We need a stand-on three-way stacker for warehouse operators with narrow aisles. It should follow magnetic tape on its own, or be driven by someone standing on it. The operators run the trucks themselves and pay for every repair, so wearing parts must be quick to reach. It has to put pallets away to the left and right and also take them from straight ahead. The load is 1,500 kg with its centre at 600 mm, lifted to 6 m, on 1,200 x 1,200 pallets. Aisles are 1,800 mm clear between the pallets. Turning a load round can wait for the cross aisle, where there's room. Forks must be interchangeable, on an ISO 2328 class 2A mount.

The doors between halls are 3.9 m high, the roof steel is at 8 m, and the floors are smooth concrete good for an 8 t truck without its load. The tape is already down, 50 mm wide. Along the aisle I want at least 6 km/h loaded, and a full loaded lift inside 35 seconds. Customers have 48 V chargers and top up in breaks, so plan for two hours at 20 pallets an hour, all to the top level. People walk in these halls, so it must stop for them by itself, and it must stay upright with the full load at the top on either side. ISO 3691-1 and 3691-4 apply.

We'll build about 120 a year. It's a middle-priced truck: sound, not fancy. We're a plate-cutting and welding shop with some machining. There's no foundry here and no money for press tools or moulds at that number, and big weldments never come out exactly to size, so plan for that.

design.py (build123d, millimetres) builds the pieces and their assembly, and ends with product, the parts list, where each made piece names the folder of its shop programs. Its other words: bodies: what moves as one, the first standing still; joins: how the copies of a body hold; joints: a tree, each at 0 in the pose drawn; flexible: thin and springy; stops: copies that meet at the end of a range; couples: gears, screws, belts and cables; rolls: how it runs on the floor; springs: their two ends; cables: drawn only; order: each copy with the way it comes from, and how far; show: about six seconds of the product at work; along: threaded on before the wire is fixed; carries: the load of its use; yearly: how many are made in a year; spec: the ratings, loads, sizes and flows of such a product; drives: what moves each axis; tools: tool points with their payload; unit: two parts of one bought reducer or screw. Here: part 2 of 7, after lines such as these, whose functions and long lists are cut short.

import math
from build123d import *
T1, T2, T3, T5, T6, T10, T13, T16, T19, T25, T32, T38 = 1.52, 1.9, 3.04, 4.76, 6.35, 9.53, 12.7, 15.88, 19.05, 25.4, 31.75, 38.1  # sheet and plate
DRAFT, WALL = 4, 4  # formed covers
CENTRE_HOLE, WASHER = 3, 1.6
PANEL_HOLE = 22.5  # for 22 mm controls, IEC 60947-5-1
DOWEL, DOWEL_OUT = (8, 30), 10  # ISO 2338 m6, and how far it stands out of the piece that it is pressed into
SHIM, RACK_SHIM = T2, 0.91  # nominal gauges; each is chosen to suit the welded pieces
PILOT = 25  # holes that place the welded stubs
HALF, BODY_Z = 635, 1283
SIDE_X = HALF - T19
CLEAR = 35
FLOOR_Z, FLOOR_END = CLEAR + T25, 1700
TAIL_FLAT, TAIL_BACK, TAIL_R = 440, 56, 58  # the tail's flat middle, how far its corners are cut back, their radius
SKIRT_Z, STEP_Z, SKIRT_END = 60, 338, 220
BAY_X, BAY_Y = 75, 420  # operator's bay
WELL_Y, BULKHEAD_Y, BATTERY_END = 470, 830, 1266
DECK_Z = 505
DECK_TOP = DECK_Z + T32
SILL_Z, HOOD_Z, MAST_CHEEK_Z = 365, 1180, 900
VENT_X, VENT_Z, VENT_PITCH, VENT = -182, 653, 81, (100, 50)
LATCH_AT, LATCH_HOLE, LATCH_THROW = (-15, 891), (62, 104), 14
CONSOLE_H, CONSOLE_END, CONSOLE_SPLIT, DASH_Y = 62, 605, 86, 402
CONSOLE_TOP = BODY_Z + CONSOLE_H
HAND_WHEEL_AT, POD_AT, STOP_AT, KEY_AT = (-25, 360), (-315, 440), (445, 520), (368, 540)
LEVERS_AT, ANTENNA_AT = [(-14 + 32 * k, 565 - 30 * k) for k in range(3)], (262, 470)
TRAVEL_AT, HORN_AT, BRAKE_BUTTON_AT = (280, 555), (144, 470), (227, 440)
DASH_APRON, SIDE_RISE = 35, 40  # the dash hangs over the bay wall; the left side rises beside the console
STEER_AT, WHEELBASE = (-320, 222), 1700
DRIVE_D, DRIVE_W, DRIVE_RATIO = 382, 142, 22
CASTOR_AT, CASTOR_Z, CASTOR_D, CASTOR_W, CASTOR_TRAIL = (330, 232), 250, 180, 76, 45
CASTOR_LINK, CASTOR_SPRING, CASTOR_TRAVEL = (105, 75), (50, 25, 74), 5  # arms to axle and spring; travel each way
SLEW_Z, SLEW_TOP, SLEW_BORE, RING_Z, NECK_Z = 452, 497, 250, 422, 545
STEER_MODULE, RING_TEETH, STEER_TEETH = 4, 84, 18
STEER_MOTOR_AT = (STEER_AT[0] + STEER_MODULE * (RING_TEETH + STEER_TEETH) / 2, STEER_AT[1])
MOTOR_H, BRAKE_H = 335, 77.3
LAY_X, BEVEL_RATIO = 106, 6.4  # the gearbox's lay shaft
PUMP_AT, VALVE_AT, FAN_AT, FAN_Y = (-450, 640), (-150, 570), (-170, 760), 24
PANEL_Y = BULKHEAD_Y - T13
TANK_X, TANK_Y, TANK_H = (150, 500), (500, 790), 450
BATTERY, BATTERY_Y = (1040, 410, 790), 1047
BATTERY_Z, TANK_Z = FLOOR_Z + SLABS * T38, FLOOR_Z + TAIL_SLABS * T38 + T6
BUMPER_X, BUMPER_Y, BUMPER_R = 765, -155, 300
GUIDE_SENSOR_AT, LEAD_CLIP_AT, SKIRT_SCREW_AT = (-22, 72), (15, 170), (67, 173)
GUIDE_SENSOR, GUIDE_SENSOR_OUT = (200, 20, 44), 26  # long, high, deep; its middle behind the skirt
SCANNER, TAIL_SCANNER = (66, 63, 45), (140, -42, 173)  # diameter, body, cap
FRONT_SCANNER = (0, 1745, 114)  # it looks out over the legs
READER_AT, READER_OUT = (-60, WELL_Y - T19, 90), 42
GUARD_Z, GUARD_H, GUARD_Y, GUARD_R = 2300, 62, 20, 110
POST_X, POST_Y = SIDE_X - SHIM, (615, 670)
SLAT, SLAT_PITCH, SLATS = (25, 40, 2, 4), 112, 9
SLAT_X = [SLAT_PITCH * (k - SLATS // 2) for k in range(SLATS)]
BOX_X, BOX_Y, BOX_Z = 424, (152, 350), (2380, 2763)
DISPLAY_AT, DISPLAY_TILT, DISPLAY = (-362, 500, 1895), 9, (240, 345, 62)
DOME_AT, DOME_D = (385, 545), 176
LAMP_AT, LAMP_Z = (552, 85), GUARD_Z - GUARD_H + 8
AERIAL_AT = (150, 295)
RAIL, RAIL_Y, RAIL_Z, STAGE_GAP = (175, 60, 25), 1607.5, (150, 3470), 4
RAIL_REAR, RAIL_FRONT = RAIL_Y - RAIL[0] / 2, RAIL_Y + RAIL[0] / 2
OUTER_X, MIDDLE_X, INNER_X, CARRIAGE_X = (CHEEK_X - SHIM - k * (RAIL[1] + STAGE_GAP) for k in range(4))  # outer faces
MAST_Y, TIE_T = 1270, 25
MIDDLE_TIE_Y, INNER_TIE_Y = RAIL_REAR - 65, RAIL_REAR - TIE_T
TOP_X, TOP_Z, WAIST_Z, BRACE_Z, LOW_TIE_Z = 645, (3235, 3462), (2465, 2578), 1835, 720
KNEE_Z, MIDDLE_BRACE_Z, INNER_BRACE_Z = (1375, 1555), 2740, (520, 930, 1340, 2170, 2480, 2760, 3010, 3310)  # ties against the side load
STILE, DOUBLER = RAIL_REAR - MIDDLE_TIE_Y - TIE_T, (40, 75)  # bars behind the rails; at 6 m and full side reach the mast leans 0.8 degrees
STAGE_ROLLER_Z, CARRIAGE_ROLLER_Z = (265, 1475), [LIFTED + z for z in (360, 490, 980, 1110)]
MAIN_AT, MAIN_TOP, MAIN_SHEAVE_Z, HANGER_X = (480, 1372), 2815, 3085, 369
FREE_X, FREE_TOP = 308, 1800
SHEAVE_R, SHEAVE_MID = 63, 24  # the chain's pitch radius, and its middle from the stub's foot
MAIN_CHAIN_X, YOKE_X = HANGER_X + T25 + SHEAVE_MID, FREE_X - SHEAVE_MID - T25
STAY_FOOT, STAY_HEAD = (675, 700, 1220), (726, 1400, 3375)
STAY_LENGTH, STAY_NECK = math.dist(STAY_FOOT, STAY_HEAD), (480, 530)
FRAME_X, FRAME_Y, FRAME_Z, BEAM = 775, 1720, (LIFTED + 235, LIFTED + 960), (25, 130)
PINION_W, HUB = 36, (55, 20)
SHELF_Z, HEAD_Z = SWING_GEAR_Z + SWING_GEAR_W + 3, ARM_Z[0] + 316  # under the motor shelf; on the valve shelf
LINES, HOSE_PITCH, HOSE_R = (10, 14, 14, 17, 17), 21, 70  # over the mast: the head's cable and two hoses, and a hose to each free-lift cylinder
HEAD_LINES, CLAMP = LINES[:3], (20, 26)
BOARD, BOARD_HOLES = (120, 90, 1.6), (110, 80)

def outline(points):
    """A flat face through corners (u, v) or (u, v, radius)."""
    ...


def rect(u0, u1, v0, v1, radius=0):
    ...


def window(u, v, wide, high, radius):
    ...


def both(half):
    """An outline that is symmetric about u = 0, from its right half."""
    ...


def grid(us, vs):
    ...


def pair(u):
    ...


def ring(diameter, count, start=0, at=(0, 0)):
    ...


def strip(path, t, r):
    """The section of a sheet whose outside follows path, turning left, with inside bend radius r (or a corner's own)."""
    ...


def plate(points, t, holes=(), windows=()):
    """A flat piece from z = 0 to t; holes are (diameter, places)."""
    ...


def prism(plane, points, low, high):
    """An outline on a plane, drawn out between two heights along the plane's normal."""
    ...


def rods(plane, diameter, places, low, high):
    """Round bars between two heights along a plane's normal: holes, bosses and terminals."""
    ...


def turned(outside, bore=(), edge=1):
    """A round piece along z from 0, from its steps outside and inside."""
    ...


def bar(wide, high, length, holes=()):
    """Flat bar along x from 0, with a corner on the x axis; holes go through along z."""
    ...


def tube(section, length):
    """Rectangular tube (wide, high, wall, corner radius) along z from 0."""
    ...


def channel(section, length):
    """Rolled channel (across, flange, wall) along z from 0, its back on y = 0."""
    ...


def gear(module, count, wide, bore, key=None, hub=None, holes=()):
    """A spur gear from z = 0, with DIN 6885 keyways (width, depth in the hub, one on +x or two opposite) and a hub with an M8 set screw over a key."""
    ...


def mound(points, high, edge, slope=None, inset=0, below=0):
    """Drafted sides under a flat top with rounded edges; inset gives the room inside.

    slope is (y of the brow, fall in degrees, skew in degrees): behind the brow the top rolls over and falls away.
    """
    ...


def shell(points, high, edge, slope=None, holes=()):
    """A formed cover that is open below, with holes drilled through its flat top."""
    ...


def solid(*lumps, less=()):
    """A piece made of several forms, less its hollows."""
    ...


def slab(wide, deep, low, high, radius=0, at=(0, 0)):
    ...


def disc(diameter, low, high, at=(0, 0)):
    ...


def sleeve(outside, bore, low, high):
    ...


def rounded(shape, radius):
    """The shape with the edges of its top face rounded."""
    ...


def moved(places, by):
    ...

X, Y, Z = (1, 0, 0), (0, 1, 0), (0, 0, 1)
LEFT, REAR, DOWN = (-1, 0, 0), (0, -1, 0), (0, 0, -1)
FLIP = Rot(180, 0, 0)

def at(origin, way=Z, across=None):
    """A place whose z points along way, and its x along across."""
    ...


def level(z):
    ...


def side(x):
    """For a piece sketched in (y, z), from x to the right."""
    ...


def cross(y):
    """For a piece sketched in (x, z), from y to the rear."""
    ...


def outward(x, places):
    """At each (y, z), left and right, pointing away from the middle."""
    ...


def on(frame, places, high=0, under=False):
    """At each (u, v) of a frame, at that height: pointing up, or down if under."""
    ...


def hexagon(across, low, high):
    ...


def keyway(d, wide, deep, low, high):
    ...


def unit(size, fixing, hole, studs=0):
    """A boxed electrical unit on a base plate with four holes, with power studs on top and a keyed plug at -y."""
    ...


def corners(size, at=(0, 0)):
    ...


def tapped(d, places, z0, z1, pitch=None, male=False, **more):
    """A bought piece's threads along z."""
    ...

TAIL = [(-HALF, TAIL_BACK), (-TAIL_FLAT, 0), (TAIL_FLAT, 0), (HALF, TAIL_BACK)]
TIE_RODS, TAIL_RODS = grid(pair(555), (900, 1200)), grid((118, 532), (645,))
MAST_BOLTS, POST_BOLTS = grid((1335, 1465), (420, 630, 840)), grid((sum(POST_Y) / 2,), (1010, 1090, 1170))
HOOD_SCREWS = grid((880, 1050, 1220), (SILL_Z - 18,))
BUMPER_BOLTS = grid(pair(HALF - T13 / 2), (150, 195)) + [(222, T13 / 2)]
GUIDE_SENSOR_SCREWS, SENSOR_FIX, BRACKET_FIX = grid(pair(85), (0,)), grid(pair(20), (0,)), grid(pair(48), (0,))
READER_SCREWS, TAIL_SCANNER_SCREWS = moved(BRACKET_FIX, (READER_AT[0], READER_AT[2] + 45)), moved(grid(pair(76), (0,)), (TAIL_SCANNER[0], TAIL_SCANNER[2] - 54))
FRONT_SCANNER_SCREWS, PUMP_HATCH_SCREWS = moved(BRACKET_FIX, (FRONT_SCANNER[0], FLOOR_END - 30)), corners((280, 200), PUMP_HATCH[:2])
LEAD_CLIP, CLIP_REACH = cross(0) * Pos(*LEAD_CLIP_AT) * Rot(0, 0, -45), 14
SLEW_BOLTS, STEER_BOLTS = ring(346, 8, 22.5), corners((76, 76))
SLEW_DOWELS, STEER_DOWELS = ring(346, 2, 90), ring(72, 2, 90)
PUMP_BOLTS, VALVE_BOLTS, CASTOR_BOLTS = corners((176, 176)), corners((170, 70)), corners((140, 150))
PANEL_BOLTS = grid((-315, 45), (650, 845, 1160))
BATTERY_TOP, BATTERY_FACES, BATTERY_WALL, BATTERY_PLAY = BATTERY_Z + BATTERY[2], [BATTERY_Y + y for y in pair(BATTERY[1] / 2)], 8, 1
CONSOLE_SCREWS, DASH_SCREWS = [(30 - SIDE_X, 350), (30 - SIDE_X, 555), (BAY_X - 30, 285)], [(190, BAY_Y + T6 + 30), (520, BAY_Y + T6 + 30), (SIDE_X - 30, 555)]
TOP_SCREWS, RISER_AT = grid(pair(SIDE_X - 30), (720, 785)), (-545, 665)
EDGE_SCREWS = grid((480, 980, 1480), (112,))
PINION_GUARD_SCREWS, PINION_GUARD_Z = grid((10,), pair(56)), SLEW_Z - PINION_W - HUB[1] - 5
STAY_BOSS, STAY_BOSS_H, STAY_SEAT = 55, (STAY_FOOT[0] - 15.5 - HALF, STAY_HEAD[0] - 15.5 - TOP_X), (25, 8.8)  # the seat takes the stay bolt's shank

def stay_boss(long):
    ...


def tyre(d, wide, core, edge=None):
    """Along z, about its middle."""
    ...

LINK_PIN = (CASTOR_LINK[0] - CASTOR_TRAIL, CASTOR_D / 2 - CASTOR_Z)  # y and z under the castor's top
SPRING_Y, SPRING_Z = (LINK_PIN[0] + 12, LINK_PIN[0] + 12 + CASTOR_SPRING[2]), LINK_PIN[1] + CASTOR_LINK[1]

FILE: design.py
def make_castor_fork():
    """The ends of the wheel's axle play in its cheeks, which stop them."""
    axle, inner, wall = LINK_PIN[1], CASTOR_W / 2 + 12, SPRING_Y[1] + 12
    cheek = [(-55, -50), (-CASTOR_TRAIL - 40, axle - 35, 25), (90, axle - 35, 25), (wall, SPRING_Z - 30), (wall, -50)]
    cheeks = [prism(Plane.YZ, cheek, x, x + 10) for x in (-inner - 10, inner)]
    seat = [prism(Plane.YZ, rect(SPRING_Y[1], wall, SPRING_Z - 30, -50), -inner, inner), *rods(Plane.XZ, CASTOR_SPRING[1] - 1, [(0, SPRING_Z)], -wall, 8 - SPRING_Y[1])]
    stops = rods(Plane.YZ, 30 + 2 * CASTOR_TRAVEL, [(-CASTOR_TRAIL, axle)], *pair(inner + 10))
    return solid(disc(150, -56, -14.2), cheeks, seat, rods(Plane.YZ, 20, [LINK_PIN], -inner, inner), less=[disc(60.2, -34, -14), disc(84.2, -42.1, -29.9), stops])


def make_castor_link():
    (pin, axle), inner, rear, top = LINK_PIN, CASTOR_W / 2 + 1, -CASTOR_TRAIL - 25, SPRING_Z + 26
    arm = [(rear, axle - 25, 20), (pin + 25, axle - 25, 20), (SPRING_Y[0], SPRING_Z - 30), (SPRING_Y[0], top), (pin - 10, top), (pin - 25, axle + 25, 15), (rear, axle + 25, 20)]
    arms = [prism(Plane.YZ, arm, x, x + 10.8) for x in (-inner - 10.8, inner)]
    seat = [prism(Plane.YZ, rect(pin, SPRING_Y[0], SPRING_Z - 30, top), -inner, inner), *rods(Plane.XZ, CASTOR_SPRING[1] - 1, [(0, SPRING_Z)], -SPRING_Y[0] - 8, -pin)]
    return solid(arms, seat, rods(Plane.YZ, 30, [(-CASTOR_TRAIL, axle)], *pair(inner + 21)), less=[rods(Plane.YZ, 20.1, [LINK_PIN], *pair(inner + 11))])


def make_castor_spring():
    return sleeve(*CASTOR_SPRING[:2], 0, CASTOR_SPRING[2])  # it holds 300 kg on the castor and leaves the rest of the tail to the drive wheel


def make_castor_wheel():
    return tyre(CASTOR_D, CASTOR_W, 30.1)


# ---------------------------------------------------------------- drive and steering
STEER = Pos(*STEER_AT, 0)
GEARBOX, DRIVE_AXLE = STEER * Rot(0, 0, 180), at((*STEER_AT, DRIVE_D / 2), X)
RING_BOLTS = [place for place in ring(282, 8) if abs(place[1]) > 1]
MOTOR_BOLTS, WHEEL_BOLTS, BRAKE_BOLTS, ENCODER_SCREWS = ring(222, 4, 45), ring(130, 6), ring(145, 3, 90), grid(pair(38), (0,))
MOTOR_TOP = NECK_Z + MOTOR_H
STEER_PINION = Pos(*STEER_MOTOR_AT, SLEW_Z + 3) * Rot(0, 0, 180 / STEER_TEETH) * FLIP


def slewing_race(play):
    mid = (SLEW_Z + DECK_Z) / 2
    return [disc(318 + 2 * play, SLEW_Z, SLEW_TOP + 20 * play), disc(328 + 2 * play, mid - 8 - play, mid + 8 + play)]


def make_slewing_outer_ring():
    return solid(disc(372, SLEW_Z + 8, DECK_Z), less=[*slewing_race(0.05), disc(316, SLEW_Z, DECK_Z), rods(Plane.XY, 12, SLEW_BOLTS, DECK_Z - 30, DECK_Z), rods(Plane.XY, DOWEL[0] + 0.05, SLEW_DOWELS, DECK_Z - DOWEL_OUT - 2, DECK_Z)])


def make_slewing_inner_ring():
    return solid(slewing_race(0), less=[disc(SLEW_BORE, SLEW_Z, DECK_Z), rods(Plane.XY, 12, RING_BOLTS, SLEW_Z, SLEW_Z + 30)])


STEERING_RING = (STEER_MODULE, RING_TEETH, SLEW_Z - RING_Z, SLEW_BORE)


def make_steering_ring():
    return gear(*STEERING_RING, holes=[(13.5, RING_BOLTS)])


STEERING_PINION = (STEER_MODULE, STEER_TEETH, PINION_W, 30, (8, 3.3, 1), HUB)


def make_steering_pinion():
    return gear(*STEERING_PINION)


def pinion_key(place, wide=PINION_W, floor=11, long=45):
    return place * Pos(floor, 0, wide + HUB[1] - 3.5 - long / 2)


def pinion_screw(place, wide=PINION_W, key_top=18, hub=HUB):
    return place * at((key_top + 10, 0, wide + hub[1] / 2), X)


def motor_shaft(low, high, d=30, key=(8, 4), long=45):
    """A shaft end that points down to z = low, with its keyway (width, depth)."""
    return solid(disc(d - 0.02, low, high), less=[keyway(d, *key, low + 3.5, low + 3.5 + long)])


def make_steering_motor():
    return solid(slab(96, 96, 0, 14, 8), disc(48, -8, 0), disc(84, 14, 130), rounded(disc(88, 130, 300), 8), slab(30, 40, 240, 285, 3, (52, 0)), less=[rods(Plane.XY, 9, STEER_BOLTS, 0, 14), rods(Plane.XY, DOWEL[0] + 0.05, STEER_DOWELS, 0, DOWEL_OUT + 2), disc(30.1, -8, 40), disc(60.1, 20, 200)])


def make_steering_motor_shaft():
    return solid(motor_shaft(SLEW_Z + 3 - PINION_W - HUB[1] - DECK_TOP, 21), disc(60, 20.05, 199.9))


def make_pinion_guard():
    """A cup round the steering pinion that follows the ring 4 away and keeps fingers out of the mesh."""
    ring_at, low = (STEER_AT[0] - STEER_MOTOR_AT[0], 0), PINION_GUARD_Z
    cup = lambda r, z: [disc(2 * r, z, DECK_Z), slab(60, 2 * r, z, DECK_Z, at=(-30, 0))]
    room = [disc(324, low, DECK_Z, ring_at), disc(352, low + 4, DECK_Z, ring_at), disc(378, SLEW_Z + 5, DECK_Z, ring_at)]
    return solid(cup(47.5, low), rods(Plane.XY, 22, PINION_GUARD_SCREWS, low, DECK_Z), less=[cup(44, low + 4), room, rods(Plane.XY, 10.3, PINION_GUARD_SCREWS, low, DECK_Z)])


def make_guard_spacer():
    return sleeve(10, 6.4, 0, DECK_Z - PINION_GUARD_Z)


def make_guard_washer():
    return sleeve(18, 6.4, 0, WASHER)


def make_gearbox_case():
    """One spigot centres it and the steering ring in the slewing bearing."""
    axle, face = DRIVE_D / 2, DRIVE_W / 2 + 5
    column = prism(Plane.XZ, [(face, axle), (172, axle), (150, RING_Z - 20), (face, RING_Z - 20)], -58, 58)
    barrel = at((face, 0, axle), X) * rounded(disc(190, 0, 100), 35)
    hollows = [rods(Plane.XY, 13.5, RING_BOLTS, RING_Z - 20, RING_Z), rods(Plane.XY, 10, MOTOR_BOLTS, NECK_Z - 28, NECK_Z), disc(60.1, RING_Z, NECK_Z), disc(150, NECK_Z - 30, NECK_Z), disc(80.1, RING_Z + 20, RING_Z + 60)]
    head = [disc(176, DRIVE_D + 4, RING_Z, (LAY_X, 0)), disc(70, DRIVE_D + 4, RING_Z)]
    hollows += [disc(50, RING_Z - 28.1, RING_Z), disc(164.2, RING_Z - 28.1, RING_Z - 7.9, (LAY_X, 0)), disc(30.1, axle + 50, RING_Z - 20, (LAY_X, 0))]
    return solid(column, barrel, head, disc(312, RING_Z - 20, RING_Z), disc(SLEW_BORE - 0.08, RING_Z, SLEW_Z + 15), disc(246, RING_Z, NECK_Z), less=[*hollows, rods(Plane.YZ, 70.1, [(0, axle)], face, 150), rods(Plane.YZ, 140.1, [(0, axle)], 110, 135)])


def make_gearbox_input():
    return solid(disc(47, RING_Z - 28, RING_Z + 1), disc(60, RING_Z + 0.1, NECK_Z - 30), disc(80, RING_Z + 20.1, RING_Z + 59.9), less=[disc(30, NECK_Z - 75, NECK_Z)])


def make_gearbox_lay_shaft():
    return solid(disc(164, RING_Z - 28, RING_Z - 8), disc(30, DRIVE_D / 2 + 70.6, RING_Z - 28))


def make_gearbox_output():
    return solid(disc(160, -62, -38), disc(80, -38, -20), disc(70, -149.9, -62), disc(140, -134.9, -110.1), less=[rods(Plane.XY, 16, WHEEL_BOLTS, -62, -38)])


def make_drive_tyre():
    return tyre(DRIVE_D, DRIVE_W, 310)


def make_drive_rim():
    return solid(sleeve(310, 280, *pair(DRIVE_W / 2)), sleeve(282, 80.05, -38, -18), less=[rods(Plane.XY, 17.5, WHEEL_BOLTS, -38, -18)])


def make_drive_stator():
    ribs = [sleeve(200, 190, z, z + 8) for z in range(60, 290, 24)]
    hollows = [disc(30.1, -8, MOTOR_H), disc(111, 45, 290), rods(Plane.XY, 11, MOTOR_BOLTS, 0, 15), rods(Plane.XY, 8, BRAKE_BOLTS, MOTOR_H - 24, MOTOR_H)]
    return solid(disc(246, 0, 15), disc(149.9, -8, 0), disc(192, 15, MOTOR_H), ribs, slab(100, 30, 270, 330, 4, (0, 100)), less=hollows)


def make_drive_rotor():
    return solid(disc(30, -72, MOTOR_H + BRAKE_H + 12), disc(110, 45.1, 289.9))


def make_brake_body():
    hollows = [disc(49, 0, BRAKE_H), rods(Plane.XY, 8.4, BRAKE_BOLTS, 0, BRAKE_H), rods(Plane.XY, 4, ENCODER_SCREWS, BRAKE_H - 12, BRAKE_H)]
    return solid(disc(165, 0, 11), rods(Plane.XY, 13, BRAKE_BOLTS, 11, 22.2), rounded(disc(165, 22.2, BRAKE_H), 1.6), less=hollows)


def make_brake_disc():
    return solid(disc(130, 11.6, 21.6), disc(48, 11.6, 41), less=[disc(30, 0, 41)])


def make_encoder():
    """It reads a magnet in the end of the shaft below it, and has an M12 socket on top."""
    return solid(slab(90, 30, 0, 5, 14), rounded(disc(58, 0, 42), 4), disc(12, 42, 54), less=[disc(34, 0, 14), rods(Plane.XY, 4.5, ENCODER_SCREWS, 0, 5)])


# ---------------------------------------------------------------- hydraulics
PUMP, VALVE = Pos(*PUMP_AT, DECK_TOP), Pos(*VALVE_AT, DECK_TOP)
FILTER_AT, FILTER_SCREWS, SUCTION_AT = (250, 690), grid((0,), pair(62)), (400, 590)
PORT_PITCH, PORT_Z, RETURN_Z, SUCTION_Z = 44, (32, 62), 60, 110
GAUGE_PORT, GAUGE_THREAD = at((PORT_PITCH, -50, 40), REAR), (12, 1.5, 12)  # ISO 9974 M12x1.5, in the cylinders' side of the lift valve
SAE_A = grid(pair(53.2), (0,))  # two-bolt flange, SAE J744
TANK_TOP = TANK_Z + TANK_H + T10


def make_pump_motor():
    return solid(slab(204, 204, 0, 16, 14), rounded(disc(200, 16, 430), 14), slab(100, 30, 360, 420, 4, (0, 103)), less=[rods(Plane.XY, 13.5, PUMP_BOLTS, 0, 16), disc(82.55, 0, 7), disc(15.9, 0, 35), rods(Plane.XY, 10, SAE_A, 0, 24)])


def make_gear_pump():
    return solid(slab(130, 96, -14, 0, 46), disc(82.5, 0, 6), disc(15.8, 6, 32), slab(84, 96, -165, -14, 18), rods(Plane.YZ, 40, [(0, -110)], 40, 44), rods(Plane.XZ, 24, [(0, -110)], 40, 66), less=[rods(Plane.XY, 11, SAE_A, -14, 0)])


def valve_block(wide, deep, fixing, coils, inlets):
    """A manifold with two rows of solenoids on top, its inlets at -y and its work ports at +y."""
    row = [(k - (coils - 1) / 2) * PORT_PITCH for k in range(coils)]
    ports = rods(Plane.XZ, 22, grid(row, PORT_Z), -deep / 2 - 18, 0) + rods(Plane.XZ, 22, grid(inlets, PORT_Z[1:]), 0, deep / 2 + 18)
    tops = rods(Plane.XY, 38, grid(row, pair(deep / 4)), 80, 135) + rods(Plane.XY, 16, grid(row, pair(deep / 4)), 135, 148)
    return solid(slab(wide, deep, 0, 15, 5), slab(wide - 56, deep, 15, 80), tops, ports, less=[rods(Plane.XY, 11, fixing, 0, 15)])


def make_lift_valve():
    return solid(valve_block(196, 100, VALVE_BOLTS, 3, (0,)), less=[GAUGE_PORT * disc(GAUGE_THREAD[0], -GAUGE_THREAD[2] - 4, 0)])


def make_pressure_sensor():
    return solid(disc(GAUGE_THREAD[0], -GAUGE_THREAD[2], 0), hexagon(22, 0, 10), rounded(disc(21, 10, 50), 2), disc(12, 50, 62))


def make_tank_base():
    return plate(rect(90, 560, TANK_Y[0] - 12, TANK_Y[1] + 12, 10), T6, [(22, TAIL_RODS)])


def make_tank_wall():
    wide, deep = TANK_X[1] - TANK_X[0], TANK_Y[1] - TANK_Y[0]
    return plate(strip([(-wide / 2 + T3, -deep / 2), (wide / 2, -deep / 2), (wide / 2, deep / 2)], T3, 4), TANK_H)


def make_tank_lid():
    holes = [(80, [FILTER_AT]), (50, [SUCTION_AT]), (8, moved(FILTER_SCREWS, FILTER_AT) + moved(FILTER_SCREWS, SUCTION_AT))]
    return plate(rect(TANK_X[0] - 6, TANK_X[1] + 6, TANK_Y[0] - 6, TANK_Y[1] + 6, 10), T10, holes)  # the screws' holes open above the oil, under the gaskets


def tank_fitting(head, bowl, deep, port):
    return solid(slab(96, 150, 0, 10, 40), rounded(disc(head, 10, port + 35), 10), disc(bowl, -deep, 0), rods(Plane.YZ, 40, [(0, port)], -66, 0), less=[rods(Plane.XY, 9, FILTER_SCREWS, 0, 10)])


def make_return_filter():
    return tank_fitting(92, 78, 190, RETURN_Z)


def make_suction_strainer():
    return tank_fitting(56, 48, TANK_H - 25, SUCTION_Z)


# ---------------------------------------------------------------- power
POWER = cross(PANEL_Y - T10)
INVERTER_AT, STEER_DRIVER_AT, FUSE_AT = [(-175, 730), (-175, 925)], (-205, 1125), (-30, 1180)
CONTACTOR_AT = [(5, 925), (5, 1000), (-30, 1080)]  # traction, pump, steering
INVERTER_FIX, STEER_DRIVER_FIX, SWITCH_FIX = (210, 140), (170, 100), (96, 40)
INVERTER, STEER_DRIVER, CONTACTOR, FUSE_BLOCK = (230, 165, 80), (190, 120, 60), (114, 64, 85), (114, 64, 40)
STEER_CONTACTOR = (114, 64, 55)
JUNCTION_AT, JUNCTION_FIX, SOCKETS, TRUNK_AT = (5, 745), (96, 250), grid((-30, -10, 30, 10), range(-115, 54, 24)), (0, 100)
POWER_SCREWS = [p for spot in INVERTER_AT for p in corners(INVERTER_FIX, spot)] + corners(STEER_DRIVER_FIX, STEER_DRIVER_AT) + [p for spot in (*CONTACTOR_AT, FUSE_AT) for p in corners(SWITCH_FIX, spot)] + corners(JUNCTION_FIX, JUNCTION_AT)


def make_power_panel():
    return plate(rect(-335, 65, 600, 1240, 10), T10, [(6, PANEL_BOLTS + POWER_SCREWS)])


def make_inverter():
    return unit(INVERTER, INVERTER_FIX, 6.6, 5)


def make_steering_controller():
    return unit(STEER_DRIVER, STEER_DRIVER_FIX, 6.6, 5)


def make_contactor():
    return unit(CONTACTOR, SWITCH_FIX, 6.6, 2)


def make_steering_contactor():
    return unit(STEER_CONTACTOR, SWITCH_FIX, 6.6, 2)


def make_fuse_block():
    return unit(FUSE_BLOCK, SWITCH_FIX, 6.6, 3)


def make_junction_box():
    plugs = [*rods(Plane.XY, 14, SOCKETS, 36, 50), slab(64, 34, 36, 50, 4, TRUNK_AT)]
    return solid(slab(114, 270, 0, 8, 5), rounded(slab(78, 264, 8, 36, 8), 4), plugs, less=[rods(Plane.XY, 6.6, corners(JUNCTION_FIX), 0, 8)])


def make_fan():
    blades = [Rot(0, 0, 72 * k) * Pos(42, 0, 20) * Rot(35, 0, 0) * Solid.make_box(34, 30, 1.5, Plane((-17, -15, 0))) for k in range(5)]
    return solid(solid(slab(120, 120, 0, 38, 6), less=[disc(115.6, 0, 38), rods(Plane.XY, 4.3, corners((105, 105)), 0, 38)]), disc(54, 0, 36), slab(118, 6, 0, 3), slab(6, 118, 0, 3), blades)


def make_fan_guard():
    spokes = [Rot(0, 0, turn) * slab(140, 3, 0, 2) for turn in pair(45)]
    return solid(spokes, [sleeve(d, d - 3.2, 0, 2) for d in range(28, 119, 15)], rods(Plane.XY, 10, corners((105, 105)), 0, 2), less=[rods(Plane.XY, 4.5, corners((105, 105)), 0, 2)])


CHARGE_Z = 625


def make_battery():
    long, wide, high = BATTERY
    cells = [slab(110, 80, high - 60, high - 42, 6, spot) for spot in grid([(k - 3.5) * 122 for k in range(8)], pair(130))]
    tray = solid(slab(long, wide, 0, high, 8), less=[slab(long - 2 * BATTERY_WALL, wide - 2 * BATTERY_WALL, high - 60, high), rods(Plane.YZ, 30, grid(pair(100), (high - 30,)), *pair(long / 2))])
    return solid(tray, cells, slab(240, 120, high - 60, high - 10, 8, (140, 0)), rods(Plane.XY, 22, grid((110, 170), (0,)), high - 10, high + 6), prism(Plane.YZ, window(0, CHARGE_Z, 90, 50, 6), long / 2, long / 2 + 70))


# ---------------------------------------------------------------- covers
def make_battery_hood():
    edge = HALF + T2
    hood = prism(Plane.XZ, strip([(edge, SILL_Z - 35), (edge, HOOD_Z), (-edge, HOOD_Z), (-edge, SILL_Z - 35)], T2, 8), -BATTERY_END, -BULKHEAD_Y - 2)
    return solid(hood, less=[rods(Plane.YZ, 6.6, HOOD_SCREWS, -edge, edge), prism(Plane.YZ, window(BATTERY_Y, BATTERY_Z + CHARGE_Z, 150, 120, 25), HALF, edge)])  # with a hand hole at the charging socket


LATCH = at((LATCH_AT[0], T3, LATCH_AT[1]), Y, X)


def make_door():
    with BuildPart() as piece:
        add(prism(Plane.XY, strip([(-HALF, SKIRT_END - 4), *TAIL[:2], (160, 0)], T3, TAIL_R - T3), STEP_Z + 3, BODY_Z - 2))
        with BuildSketch(Plane.XZ):
            with Locations(*[(VENT_X, VENT_Z + k * VENT_PITCH) for k in range(6)]):
                Ellipse(VENT[0] / 2, VENT[1] / 2)
            add(outline(window(*LATCH_AT, *LATCH_HOLE, 12)))
            with BuildLine():
                edge = ThreePointArc((151, STEP_Z), (134, 750), (89, BODY_Z))
                Polyline(edge @ 1, (170, BODY_Z), (170, STEP_Z), edge @ 0)
            make_face()
        extrude(amount=-T3, mode=Mode.SUBTRACT)
    return piece.part


def hinge_half(way, low, high):
    return [disc(16, low, high), slab(8, 24, 0, 100, at=(4, way * 20.5)), slab(8, 10, low, high, at=(4, way * 5))]


def make_hinge_pin():
    return solid(hinge_half(1, 0, 49.9), disc(9, 49.9, 85))


def make_hinge_socket():
    return solid(hinge_half(-1, 50, 100), less=[disc(9.1, 50, 88)])


LATCH_BOLT = (BAY_X - LATCH_AT[0] + T6 + 2, 24 - T3)


def make_latch_case():
    wide, high = LATCH_HOLE
    hollows = [slab(wide - 8, high - 8, -T3, 13, 8), slab(90, 24.2, LATCH_BOLT[1] - 5.1, LATCH_BOLT[1] + 5.1, at=(45 + 8 - LATCH_THROW, 0)), slab(LATCH_THROW + 8, 20.2, 12, LATCH_BOLT[1], at=(12 - LATCH_THROW / 2, 0))]
    return solid(slab(wide + 22, high + 16, 0, 32, 12), slab(wide - 0.4, high - 0.4, -T3, 0, 12), less=hollows)


def make_latch_bolt():
    tip, mid = LATCH_BOLT
    return solid(prism(Plane.XZ, [(8, mid - 5), (tip, mid - 5), (tip, mid - 3), (tip - 8, mid + 5), (8, mid + 5)], -12, 12), slab(8, 20, 0, mid, at=(12, 0)))


CONSOLE_LEFT = [(1 - SIDE_X, CONSOLE_END, 22), (1 - SIDE_X, SKIRT_END - 10, 100), (-HALF, SKIRT_END - 85, 100)]  # inside the left side's raised edge
CONSOLE_FORM = ([(-HALF, TAIL_BACK, TAIL_R), (-TAIL_FLAT, 0, TAIL_R), (CONSOLE_SPLIT - 1, 0, 22), (CONSOLE_SPLIT - 1, CONSOLE_END, 22), *CONSOLE_LEFT], CONSOLE_H, 10, (210, 11, 5))
DASH_FORM = (rect(CONSOLE_SPLIT + 1, HALF, DASH_Y, CONSOLE_END, 22), CONSOLE_H + DASH_APRON, 12, None)
APRON_END = (HALF - T6 - 1, BAY_Y - 1)  # beyond it the dash's rim lies over the corner post and the bay wall
DRIVING_AT = [TRAVEL_AT, HORN_AT, BRAKE_BUTTON_AT]
SENDER_SCREWS = grid(pair(32), (0,))
SERRATION, SERRATION_PLAY = (10.1, 12, 30), 0.2  # DIN 5481 10 x 12: root, tip, teeth; the hub slides on
HAND_WHEEL_Z, HAND_HUB_H, HAND_HUB_BORE, HAND_HUB_FLOOR = CONSOLE_TOP + 10, 38, 26, 6  # a sunk M5 screw holds the hub's floor on the shaft's end
SENDER_END, SENDER_THREAD = HAND_WHEEL_Z + HAND_HUB_BORE - (CONSOLE_TOP - WALL), 10
POD = Pos(*POD_AT, CONSOLE_TOP + 0.05) * Rot(0, 0, 50)


def make_console():
    return shell(*CONSOLE_FORM, [(6.6, CONSOLE_SCREWS), (20, [HAND_WHEEL_AT, POD_AT]), (PANEL_HOLE, LEVERS_AT), (5.5, moved(SENDER_SCREWS, HAND_WHEEL_AT))])


def make_dash():
    trim = [prism(Plane.XY, rect(x, HALF + 1, y, CONSOLE_END + 1), 0, DASH_APRON + 0.5) for x, y in ((0, APRON_END[1]), (APRON_END[0], 0))]
    return solid(shell(*DASH_FORM, [(6.6, DASH_SCREWS), (PANEL_HOLE, [STOP_AT, KEY_AT, ANTENNA_AT, *DRIVING_AT])]), less=trim)


def make_console_spacer():
    return sleeve(14, 6.4, 0, CONSOLE_H - WALL)

def make_top_cover():
    notch = POST_X - T32 - 2
    half = lambda edge: [(notch, CONSOLE_END + 2), (notch, POST_Y[1] + 4), (edge, POST_Y[1] + 4), (edge, BULKHEAD_Y)]
    return plate(half(HALF) + [(-x, y) for x, y in half(SIDE_X - 1)[::-1]], T3, [(6.6, TOP_SCREWS), (40, [RISER_AT])])


POD_FACE = Plane((0, -42, 58), x_dir=X, z_dir=(0, -0.8, 0.6))


def pod_form(inset=0, below=0):
    with BuildPart() as form:
        with BuildSketch(Plane.YZ):
            add(outline([(-115.5, -40), (120.5, -40), (12, 130, 26)]))
            if inset:
                offset(amount=-inset)
        extrude(amount=80, both=True)
        with BuildSketch(Plane.XY.offset(-below)):
            Rectangle(2 * (72 - inset + below * math.tan(math.radians(DRAFT))), 400)
        extrude(amount=200, taper=DRAFT, mode=Mode.INTERSECT)
        fillet([e for e in form.edges() if abs(e.center().X) > 40 and e.center().Z > 1], 10 - inset)
    return form.part


def make_pod():
    return solid(pod_form(), less=[pod_form(WALL, 5), rods(POD_FACE, PANEL_HOLE, [(0, 0)], -WALL - 1, 1)])


PANEL_THREAD = tapped(22, [(0, 0)], -0.5, -16, 1.5, True)


def make_gauge():
    return solid(rounded(slab(104, 84, 0, 7, 6), 2), disc(22, -16, 0), disc(16, -22, -16), less=[slab(90, 66, 6.5, 7, 2)])


def make_steering_sender():
    return solid(slab(80, 56, -12, 0, 20), disc(54, WALL - CONSOLE_H, -12), disc(30, WALL - CONSOLE_H - 10, -45), disc(19.5, 0, WALL + 8), less=[disc(12.1, -30, 20), disc(30.1, -40, -20), rods(Plane.XY, 5, SENDER_SCREWS, -12, 0)])


def serration(low, high, play=0):
    root, tip, count = SERRATION
    return prism(Plane.XY, [point for tooth in zip(ring(tip + play, count), ring(root + play, count, 180 / count)) for point in tooth], low, high)


def make_sender_shaft():
    foot = SENDER_END - HAND_HUB_BORE - 1
    end = serration(foot, SENDER_END) & turned([(SERRATION[1] + SERRATION_PLAY, SENDER_END)], edge=1.2)  # chamfered to the teeth's root
    return solid(disc(SERRATION[1], -30, foot), end, disc(30, -39.9, -20.1), less=[disc(5, SENDER_END - SENDER_THREAD, SENDER_END)])


def make_hand_wheel():
    spokes = [Rot(0, 0, turn) * slab(100, 26, 22, 34, at=(56, 0)) for turn in (50, 170, 290)]
    knob = Rot(0, 0, 50) * Pos(88, 0, 34) * solid(disc(14, 0, 30), rounded(disc(42, 26, 70), 18))
    bore = [serration(0, HAND_HUB_BORE, SERRATION_PLAY), Solid.make_cone(7, 5, 2), disc(5.5, HAND_HUB_BORE, HAND_HUB_H), disc(10, HAND_HUB_BORE + HAND_HUB_FLOOR, HAND_HUB_H)]
    return solid(rounded(disc(56, 0, HAND_HUB_H), 8), spokes, level(28) * Solid.make_torus(107, 11), knob, less=bore)


def panel_control(*front):
    """A control with a 22 mm threaded body through the panel."""
    return solid(rounded(disc(29.5, 0, 11), 1.2), disc(22, -16, 0), disc(19, -45, -16), *front)


def make_lever():
    return panel_control(Solid.make_cone(14, 6, 30, Plane.XY.offset(11)), disc(10, 41, 150), rounded(disc(28, 150, 188), 11))


def make_travel_lever():
    """A low tee handle: pushed ahead or pulled back it drives that way, and toward its middle the motor brakes."""
    grip = rods(Plane.YZ, 18, [(0, 32)], -60, 60)[0]
    return panel_control(disc(12, 11, 32), grip.fillet(6, grip.edges().filter_by(GeomType.CIRCLE)))


def make_push_button():
    return panel_control(rounded(disc(22, 11, 17), 2))


def make_antenna():
    return panel_control(rounded(disc(11, 11, 145), 4))


def make_key_switch():
    return panel_control(disc(20, 11, 24), slab(3, 24, 24, 50, 1))


def make_stop_button():
    return panel_control(disc(18, 11, 20), rounded(disc(60, 20, 40), 12))


def make_panel_nut():
    return solid(hexagon(27, 0, 5), less=[disc(22, 0, 5)])


def make_side_pad():
    shape = [(-330, 1345, 45), (-330, 1030, 60), (-190, 950, 60), (-190, 800, 36), (-100, 800, 36), (-100, 1345, 45)]
    return mound(shape, 45, 16)


def make_floor_mat():
    return plate([(BAY_X + 20, 6), (TAIL_FLAT - 4, 6), (570, 46), (SIDE_X - 2, 95), (SIDE_X - 2, BAY_Y - 2), (BAY_X + 20, BAY_Y - 2)], 6, [(20, [(130, 385)])])


def make_presence_pedal():
    return solid(rounded(slab(110, 150, 0, 9, 20), 4))


# ---------------------------------------------------------------- bumper and floor sensors
def bumper_path(inset):
    x, y, r = BUMPER_X - inset, BUMPER_Y + inset, BUMPER_R - inset
    return [(-x, 232), (-x, y, r), (x, y, r), (x, 232)]


def make_bumper_carrier():
    inner = [(HALF - 30, 215), (HALF - 30, 80), (TAIL_FLAT, 30), (200, 30), (200, -80), (-135, -80), (-135, 0), (-TAIL_FLAT, 0), (30 - HALF, 60), (30 - HALF, 215)]
    outer = bumper_path(24)
    return plate([(outer[0][0], 215), *outer[1:3], (outer[3][0], 215), *inner], T6, [(9, BUMPER_BOLTS)])


def make_bumper_edge():
    section = outline([(0, 25), (0, 75), (40, 75, 18), (40, 25, 18)])
    start, *_, end = path = bumper_path(40)
    rail = Wire([e for e in outline(path).edges() if abs(e.center().Y - start[1]) > 1])
    swept = Solid.sweep(Plane((*end, 0), x_dir=X, z_dir=REAR) * section, rail)
    return solid(swept, less=[prism(Plane.XY, bumper_path(24), SKIRT_Z - T6, SKIRT_Z)])


def make_side_edge():
    strip_ = prism(Plane.XZ, [(390, 0), (1575, 0), (1550, 38, 20), (520, 38, 60)], -134, -90)
    return solid(strip_, less=[rods(Plane.XY, 6.6, moved(grid([y for y, _ in EDGE_SCREWS], (0,)), (0, 112)), 0, 6), rods(Plane.XY, 13, EDGE_SCREWS, 6, 40)])


GUIDE_SENSOR_TOP, GUIDE_SENSOR_FIX = Pos(GUIDE_SENSOR_AT[0], -GUIDE_SENSOR_OUT, CLEAR + GUIDE_SENSOR[1]), grid(pair(58), (0,))


def make_guide_sensor():
    """It is screwed on through its face, or hangs by two tapped holes in its top."""
    long, high, deep = GUIDE_SENSOR
    return solid(rounded(slab(long, high, 0, deep, 3), 2), less=[rods(Plane.XY, 6.6, GUIDE_SENSOR_SCREWS, 0, deep), rods(Plane.XZ, 4, moved(GUIDE_SENSOR_FIX, (0, deep / 2)), -high / 2, 0)])


def make_guide_bracket():
    up = GUIDE_SENSOR_AT[1] - GUIDE_SENSOR_TOP.position.Z
    angle = prism(Plane.YZ, strip([(-10, 0), (GUIDE_SENSOR_OUT, 0), (GUIDE_SENSOR_OUT, up + 11)], T3, 3), -95, 95)
    return solid(angle, less=[rods(Plane.XY, 4.5, GUIDE_SENSOR_FIX, 0, T3), rods(Plane.XZ, 6.6, moved(GUIDE_SENSOR_SCREWS, (0, up)), -GUIDE_SENSOR_OUT, 0)])


READER = Pos(*READER_AT) * Pos(0, -READER_OUT)
SCANNERS = [Pos(*TAIL_SCANNER) * FLIP, Pos(*FRONT_SCANNER)]


def sensor_bracket(path, *holes):
    """Bent from a strip along path in (y, z); the sensor sits about the origin, against the underside."""
    return solid(prism(Plane.YZ, strip(path, T3, 3), -60, 60), less=[rods(Plane.XY, 4.5, SENSOR_FIX, 0, T3), *holes])


def make_reader_bracket():
    return sensor_bracket([(-30, 0), (READER_OUT, 0), (READER_OUT, 66)], disc(14, 0, T3), rods(Plane.XZ, 6.6, moved(READER_SCREWS, (-READER_AT[0], -READER_AT[2])), -READER_OUT, 0))


def make_tail_bracket():
    """Its foot stands out on both sides of the scanner."""
    x, y, z = TAIL_SCANNER
    screws = moved(TAIL_SCANNER_SCREWS, (-x, -z))
    reach, low = screws[1]
    neck, foot = prism(Plane.YZ, strip([(-y, low), (-y, T3), (-30, T3)], T3, 3), -42, 42), prism(Plane.XZ, window(0, low, 2 * reach + 22, 22, 5), y, y + T3)
    return solid(neck, foot, less=[rods(Plane.XY, 4.5, SENSOR_FIX, 0, T3), rods(Plane.XZ, 6.6, screws, y, 0)])


def make_front_bracket():
    x, y, z = FRONT_SCANNER
    back, foot = y - FLOOR_END + 5, z - FLOOR_Z
    return sensor_bracket([(-30, 0), (back, 0), (back, foot - T3), (back + 40, foot - T3)], rods(Plane.XY, 6.6, [(u - x, y - v) for u, v in FRONT_SCANNER_SCREWS], foot - T3, foot))


def make_scanner():
    """It scans through the waist under its cap."""
    d, body, _ = SCANNER
    return solid(slab(d, d, 0, body - 28, 10), disc(d - 6, body - 28, body), rods(Plane.YZ, 12, [(0, 18)], -d / 2 - 14, 0), less=[rods(Plane.XY, 4, SENSOR_FIX, 0, 12)])


def make_scanner_cap():
    d, body, cap = SCANNER
    return solid(rounded(disc(d, body, body + cap), 6))


def make_lead_clip():
    return solid(rods(Plane.YZ, 11.8, [(0, 6)], -6, 6), prism(Plane.XY, rect(-6, 6, 0, CLIP_REACH + 6), 0, 2), less=[rods(Plane.YZ, 6, [(0, 6)], -6, 6), disc(6.4, 0, 2, (0, CLIP_REACH))])


def make_tag_reader():
    return solid(FLIP * rounded(disc(66, 0, 45), 6), disc(12, 0, 16), less=[rods(Plane.XY, 4, SENSOR_FIX, -12, 0)])


# ================================================================ guard and roof cabinet
SLAT_Y, SLAT_Z = (GUARD_Y + T10, POST_Y[0] - 10), GUARD_Z - SLAT[1]
ISOLATORS = grid((SLAT_X[1], SLAT_X[-2]), (BOX_Y[0] + 50, BOX_Y[1] - 50))
DISPLAY_BACK = Pos(*DISPLAY_AT) * Rot(0, DISPLAY_TILT, 0) * side(0)
VESA, DOME_SCREWS = corners((100, 100)), grid((0,), pair(30))  # VESA MIS-D 100
BOX_BACK = cross(BOX_Y[1] - T1)
PLATE_SCREWS, LID_SCREWS = grid(pair(385), (BOX_Z[0] + 65, BOX_Z[1] - 35)), grid((BOX_Y[0] + 13,), (BOX_Z[0] + 110, BOX_Z[1] - 110))
BOX_PLATE = BOX_BACK * level(10 + T6)
DIN_AT, BOX_BOARD_AT, GLAND_AT = (-90, 2590), (285, 2590), (-280, 250)
DIN_SCREWS = moved(grid(pair(245), (0,)), DIN_AT)


def make_guard_post():
    rear, front = POST_Y
    under = GUARD_Z - GUARD_H
    return plate([(rear, 975), (front, 975), (front, GUARD_Z, 15), (GUARD_Y + GUARD_R + 20, GUARD_Z), (GUARD_Y + GUARD_R + 20, under), (rear - 40, under - 25, 170), (rear, 1500)], T32, [(16, POST_BOLTS)])


def make_post_shim():
    return plate(rect(*POST_Y, POST_BOLTS[0][1] - 35, POST_BOLTS[-1][1] + 35), SHIM, [(17.5, POST_BOLTS)])


def make_guard_rim():
    x = POST_X + T10
    return plate(strip([(-x, POST_Y[1] - 20), (-x, GUARD_Y), (x, GUARD_Y), (x, POST_Y[1] - 20)], T10, GUARD_R - T10), GUARD_H)


def make_guard_bar():
    return bar(10, GUARD_H - 2, 2 * (POST_X - T32))


def make_slat():
    return solid(tube(SLAT, SLAT_Y[1] - SLAT_Y[0]), less=[rods(Plane.XZ, 4, [(0, 40)], SLAT[1] / 2 - SLAT[2], SLAT[1] / 2)])  # with a vent


def make_cabinet_bearer():
    return bar(50, 40, BOX_Y[1] - BOX_Y[0], [(8, [(y - BOX_Y[0], 25) for _, y in ISOLATORS[:2]])])


POLE = (40, 40, 3, 5)
POLE_Z = DISPLAY_AT[2] - 45


def make_display_pole():
    return tube(POLE, SLAT_Z - POLE_Z)


def make_display_arm():
    ends = [(place.position.X, place.position.Z) for place in on(DISPLAY_BACK, grid((0,), pair(30)), -T5)]
    return plate([(SLAT_X[0] + POLE[0] / 2, ends[0][1]), *ends, (SLAT_X[0] + POLE[0] / 2, ends[1][1])], T10)


def make_display_plate():
    return plate(window(0, 0, 124, 124, 10), T5, [(5, VESA)])


def make_display():
    wide, high, deep = DISPLAY
    return solid(rounded(slab(wide, high, 0, deep, 14), 5), less=[slab(wide - 36, high - 70, deep - 1, deep, 2), rods(Plane.XY, 4, VESA, 0, 12)])


def make_dome_plate():
    return plate(rect(SLAT_X[-2] - 10, SLAT_X[-1] + 10, DOME_AT[1] - 48, DOME_AT[1] + 48, 8), T5, [(5.5, moved(DOME_SCREWS, DOME_AT)), (18, [DOME_AT])])


def make_dome_base():
    return solid(disc(96, -50, 0), disc(DOME_D + 4, -64, -50), less=[rods(Plane.XY, 5, DOME_SCREWS, -14, 0)])


def make_dome():
    return solid(Solid.make_sphere(DOME_D / 2, Plane.XY.offset(-64), -90, 0))


def make_lamp_plate():
    x, y = LAMP_AT
    return plate([(x - 85, SLAT_Y[0]), (x - 40, SLAT_Y[0]), (x + 28, y - 22, 15), (x + 28, y + 28, 15), (x - 85, y + 28, 15)], T5, [(PANEL_HOLE, [LAMP_AT])])


def make_warning_lamp():
    return solid(rounded(disc(45, 0, 50), 6), disc(22, -16, 0))


def make_roof_aerial():
    return solid(rounded(disc(48, 0, 24), 10), disc(22, -16, 0))


def make_isolator():
    return solid(disc(40, 0, 40), disc(8, -23, 63))


def make_cabinet():
    inner = BOX_X - T5
    body = prism(Plane.YZ, strip([(BOX_Y[0], BOX_Z[0]), (BOX_Y[1], BOX_Z[0]), (BOX_Y[1], BOX_Z[1]), (BOX_Y[0], BOX_Z[1])], T1, 2), -inner, inner)
    floor = (BOX_Z[0], BOX_Z[0] + T1)
    return solid(body, less=[rods(Plane.XY, 9, ISOLATORS, *floor), disc(40, *floor, GLAND_AT), disc(PANEL_HOLE, BOX_Z[1] - T1, BOX_Z[1], AERIAL_AT), rods(Plane(BOX_BACK), 6.6, PLATE_SCREWS, -T1, 0)])


def make_cabinet_end():
    return plate([(BOX_Y[0], BOX_Z[0]), (BOX_Y[1], BOX_Z[0], 2 + T1), (BOX_Y[1], BOX_Z[1], 2 + T1), (BOX_Y[0], BOX_Z[1])], T5, [(4, LID_SCREWS)])


def make_cabinet_lid():
    x, face, lip, r = BOX_X + T1, BOX_Y[0] - 4, BOX_Y[0] + 26, 2
    low, high, relief = BOX_Z[0] - T1 - 0.5, BOX_Z[1] + T1 + 0.5, r + T1 + 1
    ends = prism(Plane.XY, strip([(-x, lip), (-x, face), (x, face), (x, lip)], T1, r), low + relief, high - relief)
    edges = prism(Plane.YZ, strip([(lip, high), (face, high), (face, low), (lip, low)], T1, r), relief - x, x - relief)
    return solid(ends, edges, less=[rods(Plane.YZ, 4.5, LID_SCREWS, -x, x)])


def make_mounting_plate():
    return plate(rect(-405, 405, BOX_Z[0] + 45, BOX_Z[1] - 15, 6), T6, [(6, PLATE_SCREWS), (5, DIN_SCREWS), (3, corners(BOARD_HOLES, BOX_BOARD_AT))])


def make_plate_spacer():
    return sleeve(14, 6.4, 0, 10)


DIN_RAIL = [(-17.5, 7.5), (-17.5, 6.5), (-13.5, 6.5), (-13.5, 0), (13.5, 0), (13.5, 6.5), (17.5, 6.5), (17.5, 7.5), (12.5, 7.5), (12.5, 1), (-12.5, 1), (-12.5, 7.5)]  # EN 60715 TH35


def make_din_rail():
    return solid(prism(Plane.YZ, DIN_RAIL, -260, 260), less=[rods(Plane.XY, 5.5, grid(pair(245), (0,)), 0, 1)])


def din_unit(wide, high, deep):
    """A module that clips on the rail, with a row of terminals above and below."""
    terminals = [slab(wide - 6, 12, deep - 30, deep - 8, 1, (0, way * (high / 2 + 4))) for way in pair(1)]
    return solid(rounded(slab(wide, high, 3, deep, 2), 2), terminals, less=[slab(wide, 35, 6.5, 7.5), slab(wide, 33, 3, 6.5)])


def make_converter():
    return din_unit(85, 125, 125)


def make_vehicle_controller():
    return din_unit(160, 120, 85)


def make_safety_relay():
    return din_unit(67, 100, 115)


def make_wireless_client():
    return din_unit(45, 110, 95)


def make_terminal_block():
    return din_unit(70, 60, 50)


def make_io_board():
    return plate(window(0, 0, *BOARD[:2], 3), BOARD[2], [(3.2, corners(BOARD_HOLES))])


ARM_BOARD = Pos(0, 2330, HEAD_Z) * Rot(0, 0, 90)
BOARDS = [BOX_PLATE * Pos(*BOX_BOARD_AT), ARM_BOARD]


def make_board_spacer():
    return sleeve(6, 3.2, 0, 8)


# ================================================================ mast
def rails(x):
    return [at((way * x, RAIL_Y, RAIL_Z[0]), Z, (0, way, 0)) for way in pair(1)]


def make_mast_rail():
    return channel(RAIL, RAIL_Z[1] - RAIL_Z[0])  # hot-rolled S355 mast section, unhardened, with an even wall


def make_stage_rail():
    return solid(make_mast_rail(), less=[rods(Plane.XZ, PILOT, [(0, z - RAIL_Z[0]) for z in STAGE_ROLLER_Z], -10, 0)])


STOP_BOLTS = grid(pair((RAIL[0] - RAIL[2]) / 2), (RAIL[1] - 15,))  # in the ends of an inner rail's flanges
CARRIAGE_STOPS = [rail * level(RAIL_Z[1] - RAIL_Z[0]) for rail in rails(INNER_X)]


def make_inner_rail():
    long = RAIL_Z[1] - RAIL_Z[0]
    return solid(make_stage_rail(), less=[rods(Plane.XY, 12, STOP_BOLTS, long - 38, long)])


def make_carriage_stop():
    """It closes an inner rail and stands over the carriage's cheek, as ISO 3691-1 asks. The two bear both stages, 15 kN, if the forks land on a beam."""
    return plate(rect(*pair(RAIL[0] / 2), 0, INNER_X - CARRIAGE_X + T38, 8), T19, [(13.5, STOP_BOLTS)])


TIE_Y, BASE_TOP = MAST_Y + T19, RAIL_Z[0] + T25
MAIN_CYLINDERS = grid(pair(MAIN_AT[0]), (MAIN_AT[1],))
FREE_CYLINDERS = grid(pair(FREE_X), (RAIL_Y,))
COLUMN, CENTRE_POST, STRUT = (50, 50, 5, 10), (90, 50, 6, 12), (60, 100, 8, 16)
COLUMN_X = 558
FLOOR_WAY = (-130, 1322)  # the leads to the legs and the front go down here, 70 from the battery
MAST_SWITCH, MAST_SWITCH_AT, MAST_SWITCH_FIX = (40, 66, 40), (-80, MIDDLE_TIE_Y - 12), grid(pair(10), (-50,))  # its face looks at the middle stage's foot tie
REAR_LANES, INNER_LANES = ([15 - x + k * HOSE_PITCH for k in range(len(LINES))] for x in (HANGER_X, YOKE_X))  # as the grooves of the two hose sheaves lie
REAR_CLAMP, INNER_CLAMP, HEAD_CLAMP = (REAR_LANES[2], MAST_CHEEK_Z - 60), (INNER_LANES[2], INNER_TIE_Y - 1), (INNER_LANES[1], FRAME_Z[0] + 430)
CLAMP_SCREWS, HEAD_CLAMP_SCREWS = (grid(pair(len(lines) * HOSE_PITCH / 2 + 7), (0,)) for lines in (LINES, HEAD_LINES))


def make_mast_foot():
    return plate([(TIE_Y, RAIL_Z[0]), (RAIL_FRONT - 15, RAIL_Z[0]), (RAIL_FRONT - 15, MAST_CHEEK_Z + 100), (RAIL_REAR, MAST_CHEEK_Z + 100), (TIE_Y + 60, MAST_CHEEK_Z), (TIE_Y, MAST_CHEEK_Z)], T25, [(20, MAST_BOLTS)])


def make_mast_shim():
    (rear, low), (front, high) = MAST_BOLTS[0], MAST_BOLTS[-1]
    return plate(rect(rear - 35, front + 35, low - 40, high + 40, 10), SHIM, [(22, MAST_BOLTS)])


def make_mast_base():
    """It is notched under the chain anchors."""
    front, near, far = MIDDLE_TIE_Y - 8, MAIN_CHAIN_X - 18, MAIN_CHAIN_X + 18
    return plate(both([(OUTER_X, MAST_Y), (OUTER_X, front), (far, front), (far, front - 28, 10), (near, front - 28, 10), (near, front)]), T25, [(17.5, MAIN_CYLINDERS), (40, [FLOOR_WAY]), (5, moved(MAST_SWITCH_FIX, MAST_SWITCH_AT))])


def make_mast_switch():
    """From its face, with its plug at -y."""
    wide, long, high = MAST_SWITCH
    return solid(rounded(slab(wide, long, 0, high, 3, (0, -long / 2)), 2), rods(Plane.XZ, 12, [(0, high / 2)], long, long + 13), less=[rods(Plane.XY, 5.5, MAST_SWITCH_FIX, 0, high)])


def make_low_tie():
    return plate(rect(*pair(OUTER_X + T25 - 1), LOW_TIE_Z + 60, MAST_CHEEK_Z), T19, [(6, moved(CLAMP_SCREWS, REAR_CLAMP))])


def make_knee_beam():
    return plate(rect(*pair(OUTER_X), *KNEE_Z), T19)


def make_beam_strut():
    return tube(STRUT, RAIL_REAR - STILE - TIE_Y)  # in torsion, it makes beams and rails one frame


def make_top_beam():
    return plate(rect(*pair(TOP_X), *TOP_Z), T32)


def make_waist_beam():
    return plate(rect(*pair(TOP_X), *WAIST_Z), T32)


def make_top_cheek():
    return plate([(TIE_Y, TOP_Z[0]), (TIE_Y + 70, 3060, 20), (RAIL_FRONT - 30, 3060, 20), (RAIL_FRONT - 30, TOP_Z[1], 20), (TIE_Y, TOP_Z[1])], T19)


def make_waist_cheek():
    return plate([(TIE_Y, WAIST_Z[0]), (RAIL_FRONT - 30, WAIST_Z[0], 20), (RAIL_FRONT - 30, WAIST_Z[1], 20), (TIE_Y, WAIST_Z[1])], T19)


def make_cheek_block():
    return bar(100, 80, TOP_X - T19 - OUTER_X)


def make_foot_column():
    return tube(COLUMN, KNEE_Z[0] - MAST_CHEEK_Z)


def make_lower_column():
    return tube(COLUMN, WAIST_Z[0] - KNEE_Z[1])


def make_upper_column():
    return tube(COLUMN, TOP_Z[0] - WAIST_Z[1])


def make_centre_post():
    return tube(CENTRE_POST, TOP_Z[1] - 20 - BASE_TOP)


def make_mast_brace():
    return bar(15, 35, 2 * COLUMN_X - COLUMN[0])


def make_cylinder_guide():
    """The inner stage's anchor arm passes its round corner."""
    x, y = MAIN_AT
    shape = [(MAIN_CHAIN_X - 30, TIE_Y), (x + 47, TIE_Y), (x + 47, y + 55, 25), (x - 52, y + 55, 50), (x - 52, y - 25), (MAIN_CHAIN_X - 30, y - 25)]
    return plate(shape, T19, [(74, [MAIN_AT]), (17, [(MAIN_CHAIN_X, y - SHEAVE_R)])])


def make_barrel_lug():
    """On the upper column; it steadies the main cylinder's gland."""
    x, y = MAIN_AT
    return plate(rect(x - 25, COLUMN_X - COLUMN[0] / 2, MAST_Y, y - 18), T38, [(74, [MAIN_AT])])


def make_stay_head_boss():
    return stay_boss(STAY_BOSS_H[1])


# ---------------------------------------------------------------- stays
STAY_WAY = [Vector(way * (STAY_HEAD[0] - STAY_FOOT[0]), STAY_HEAD[1] - STAY_FOOT[1], STAY_HEAD[2] - STAY_FOOT[2]).normalized() for way in pair(1)]
STAYS = [Plane((way * STAY_FOOT[0], *STAY_FOOT[1:]), x_dir=Vector(way, 0, 0) - along * along.X * way, z_dir=along).location for way, along in zip(pair(1), STAY_WAY)]
STAY_ENDS = [stay * end for stay in STAYS for end in (Pos(), level(STAY_LENGTH) * Rot(0, 180, 0))]
STAY_SKEW = math.degrees(math.asin(STAY_WAY[1].X))
STAY_TUBE, PLUG_AT, PLUG_H = {"type": "tube", "d": 38, "wall": 4}, 60, 40
STAY_BOLT = [(20, 19), (16.4, 4), (STAY_SEAT[0] - 0.04, 39), (16.4, 4), (20, 30)]  # thread in the boss, relief, shank, relief, thread for the nut
STAY_THREADS = [(sum(long for _, long in STAY_BOLT), sum(long for _, long in STAY_BOLT[:-1])), (0, STAY_BOLT[0][1])]  # each from its end
STAY_PINS = outward(STAY_FOOT[0], [STAY_FOOT[1:]]) + outward(STAY_HEAD[0], [STAY_HEAD[1:]])
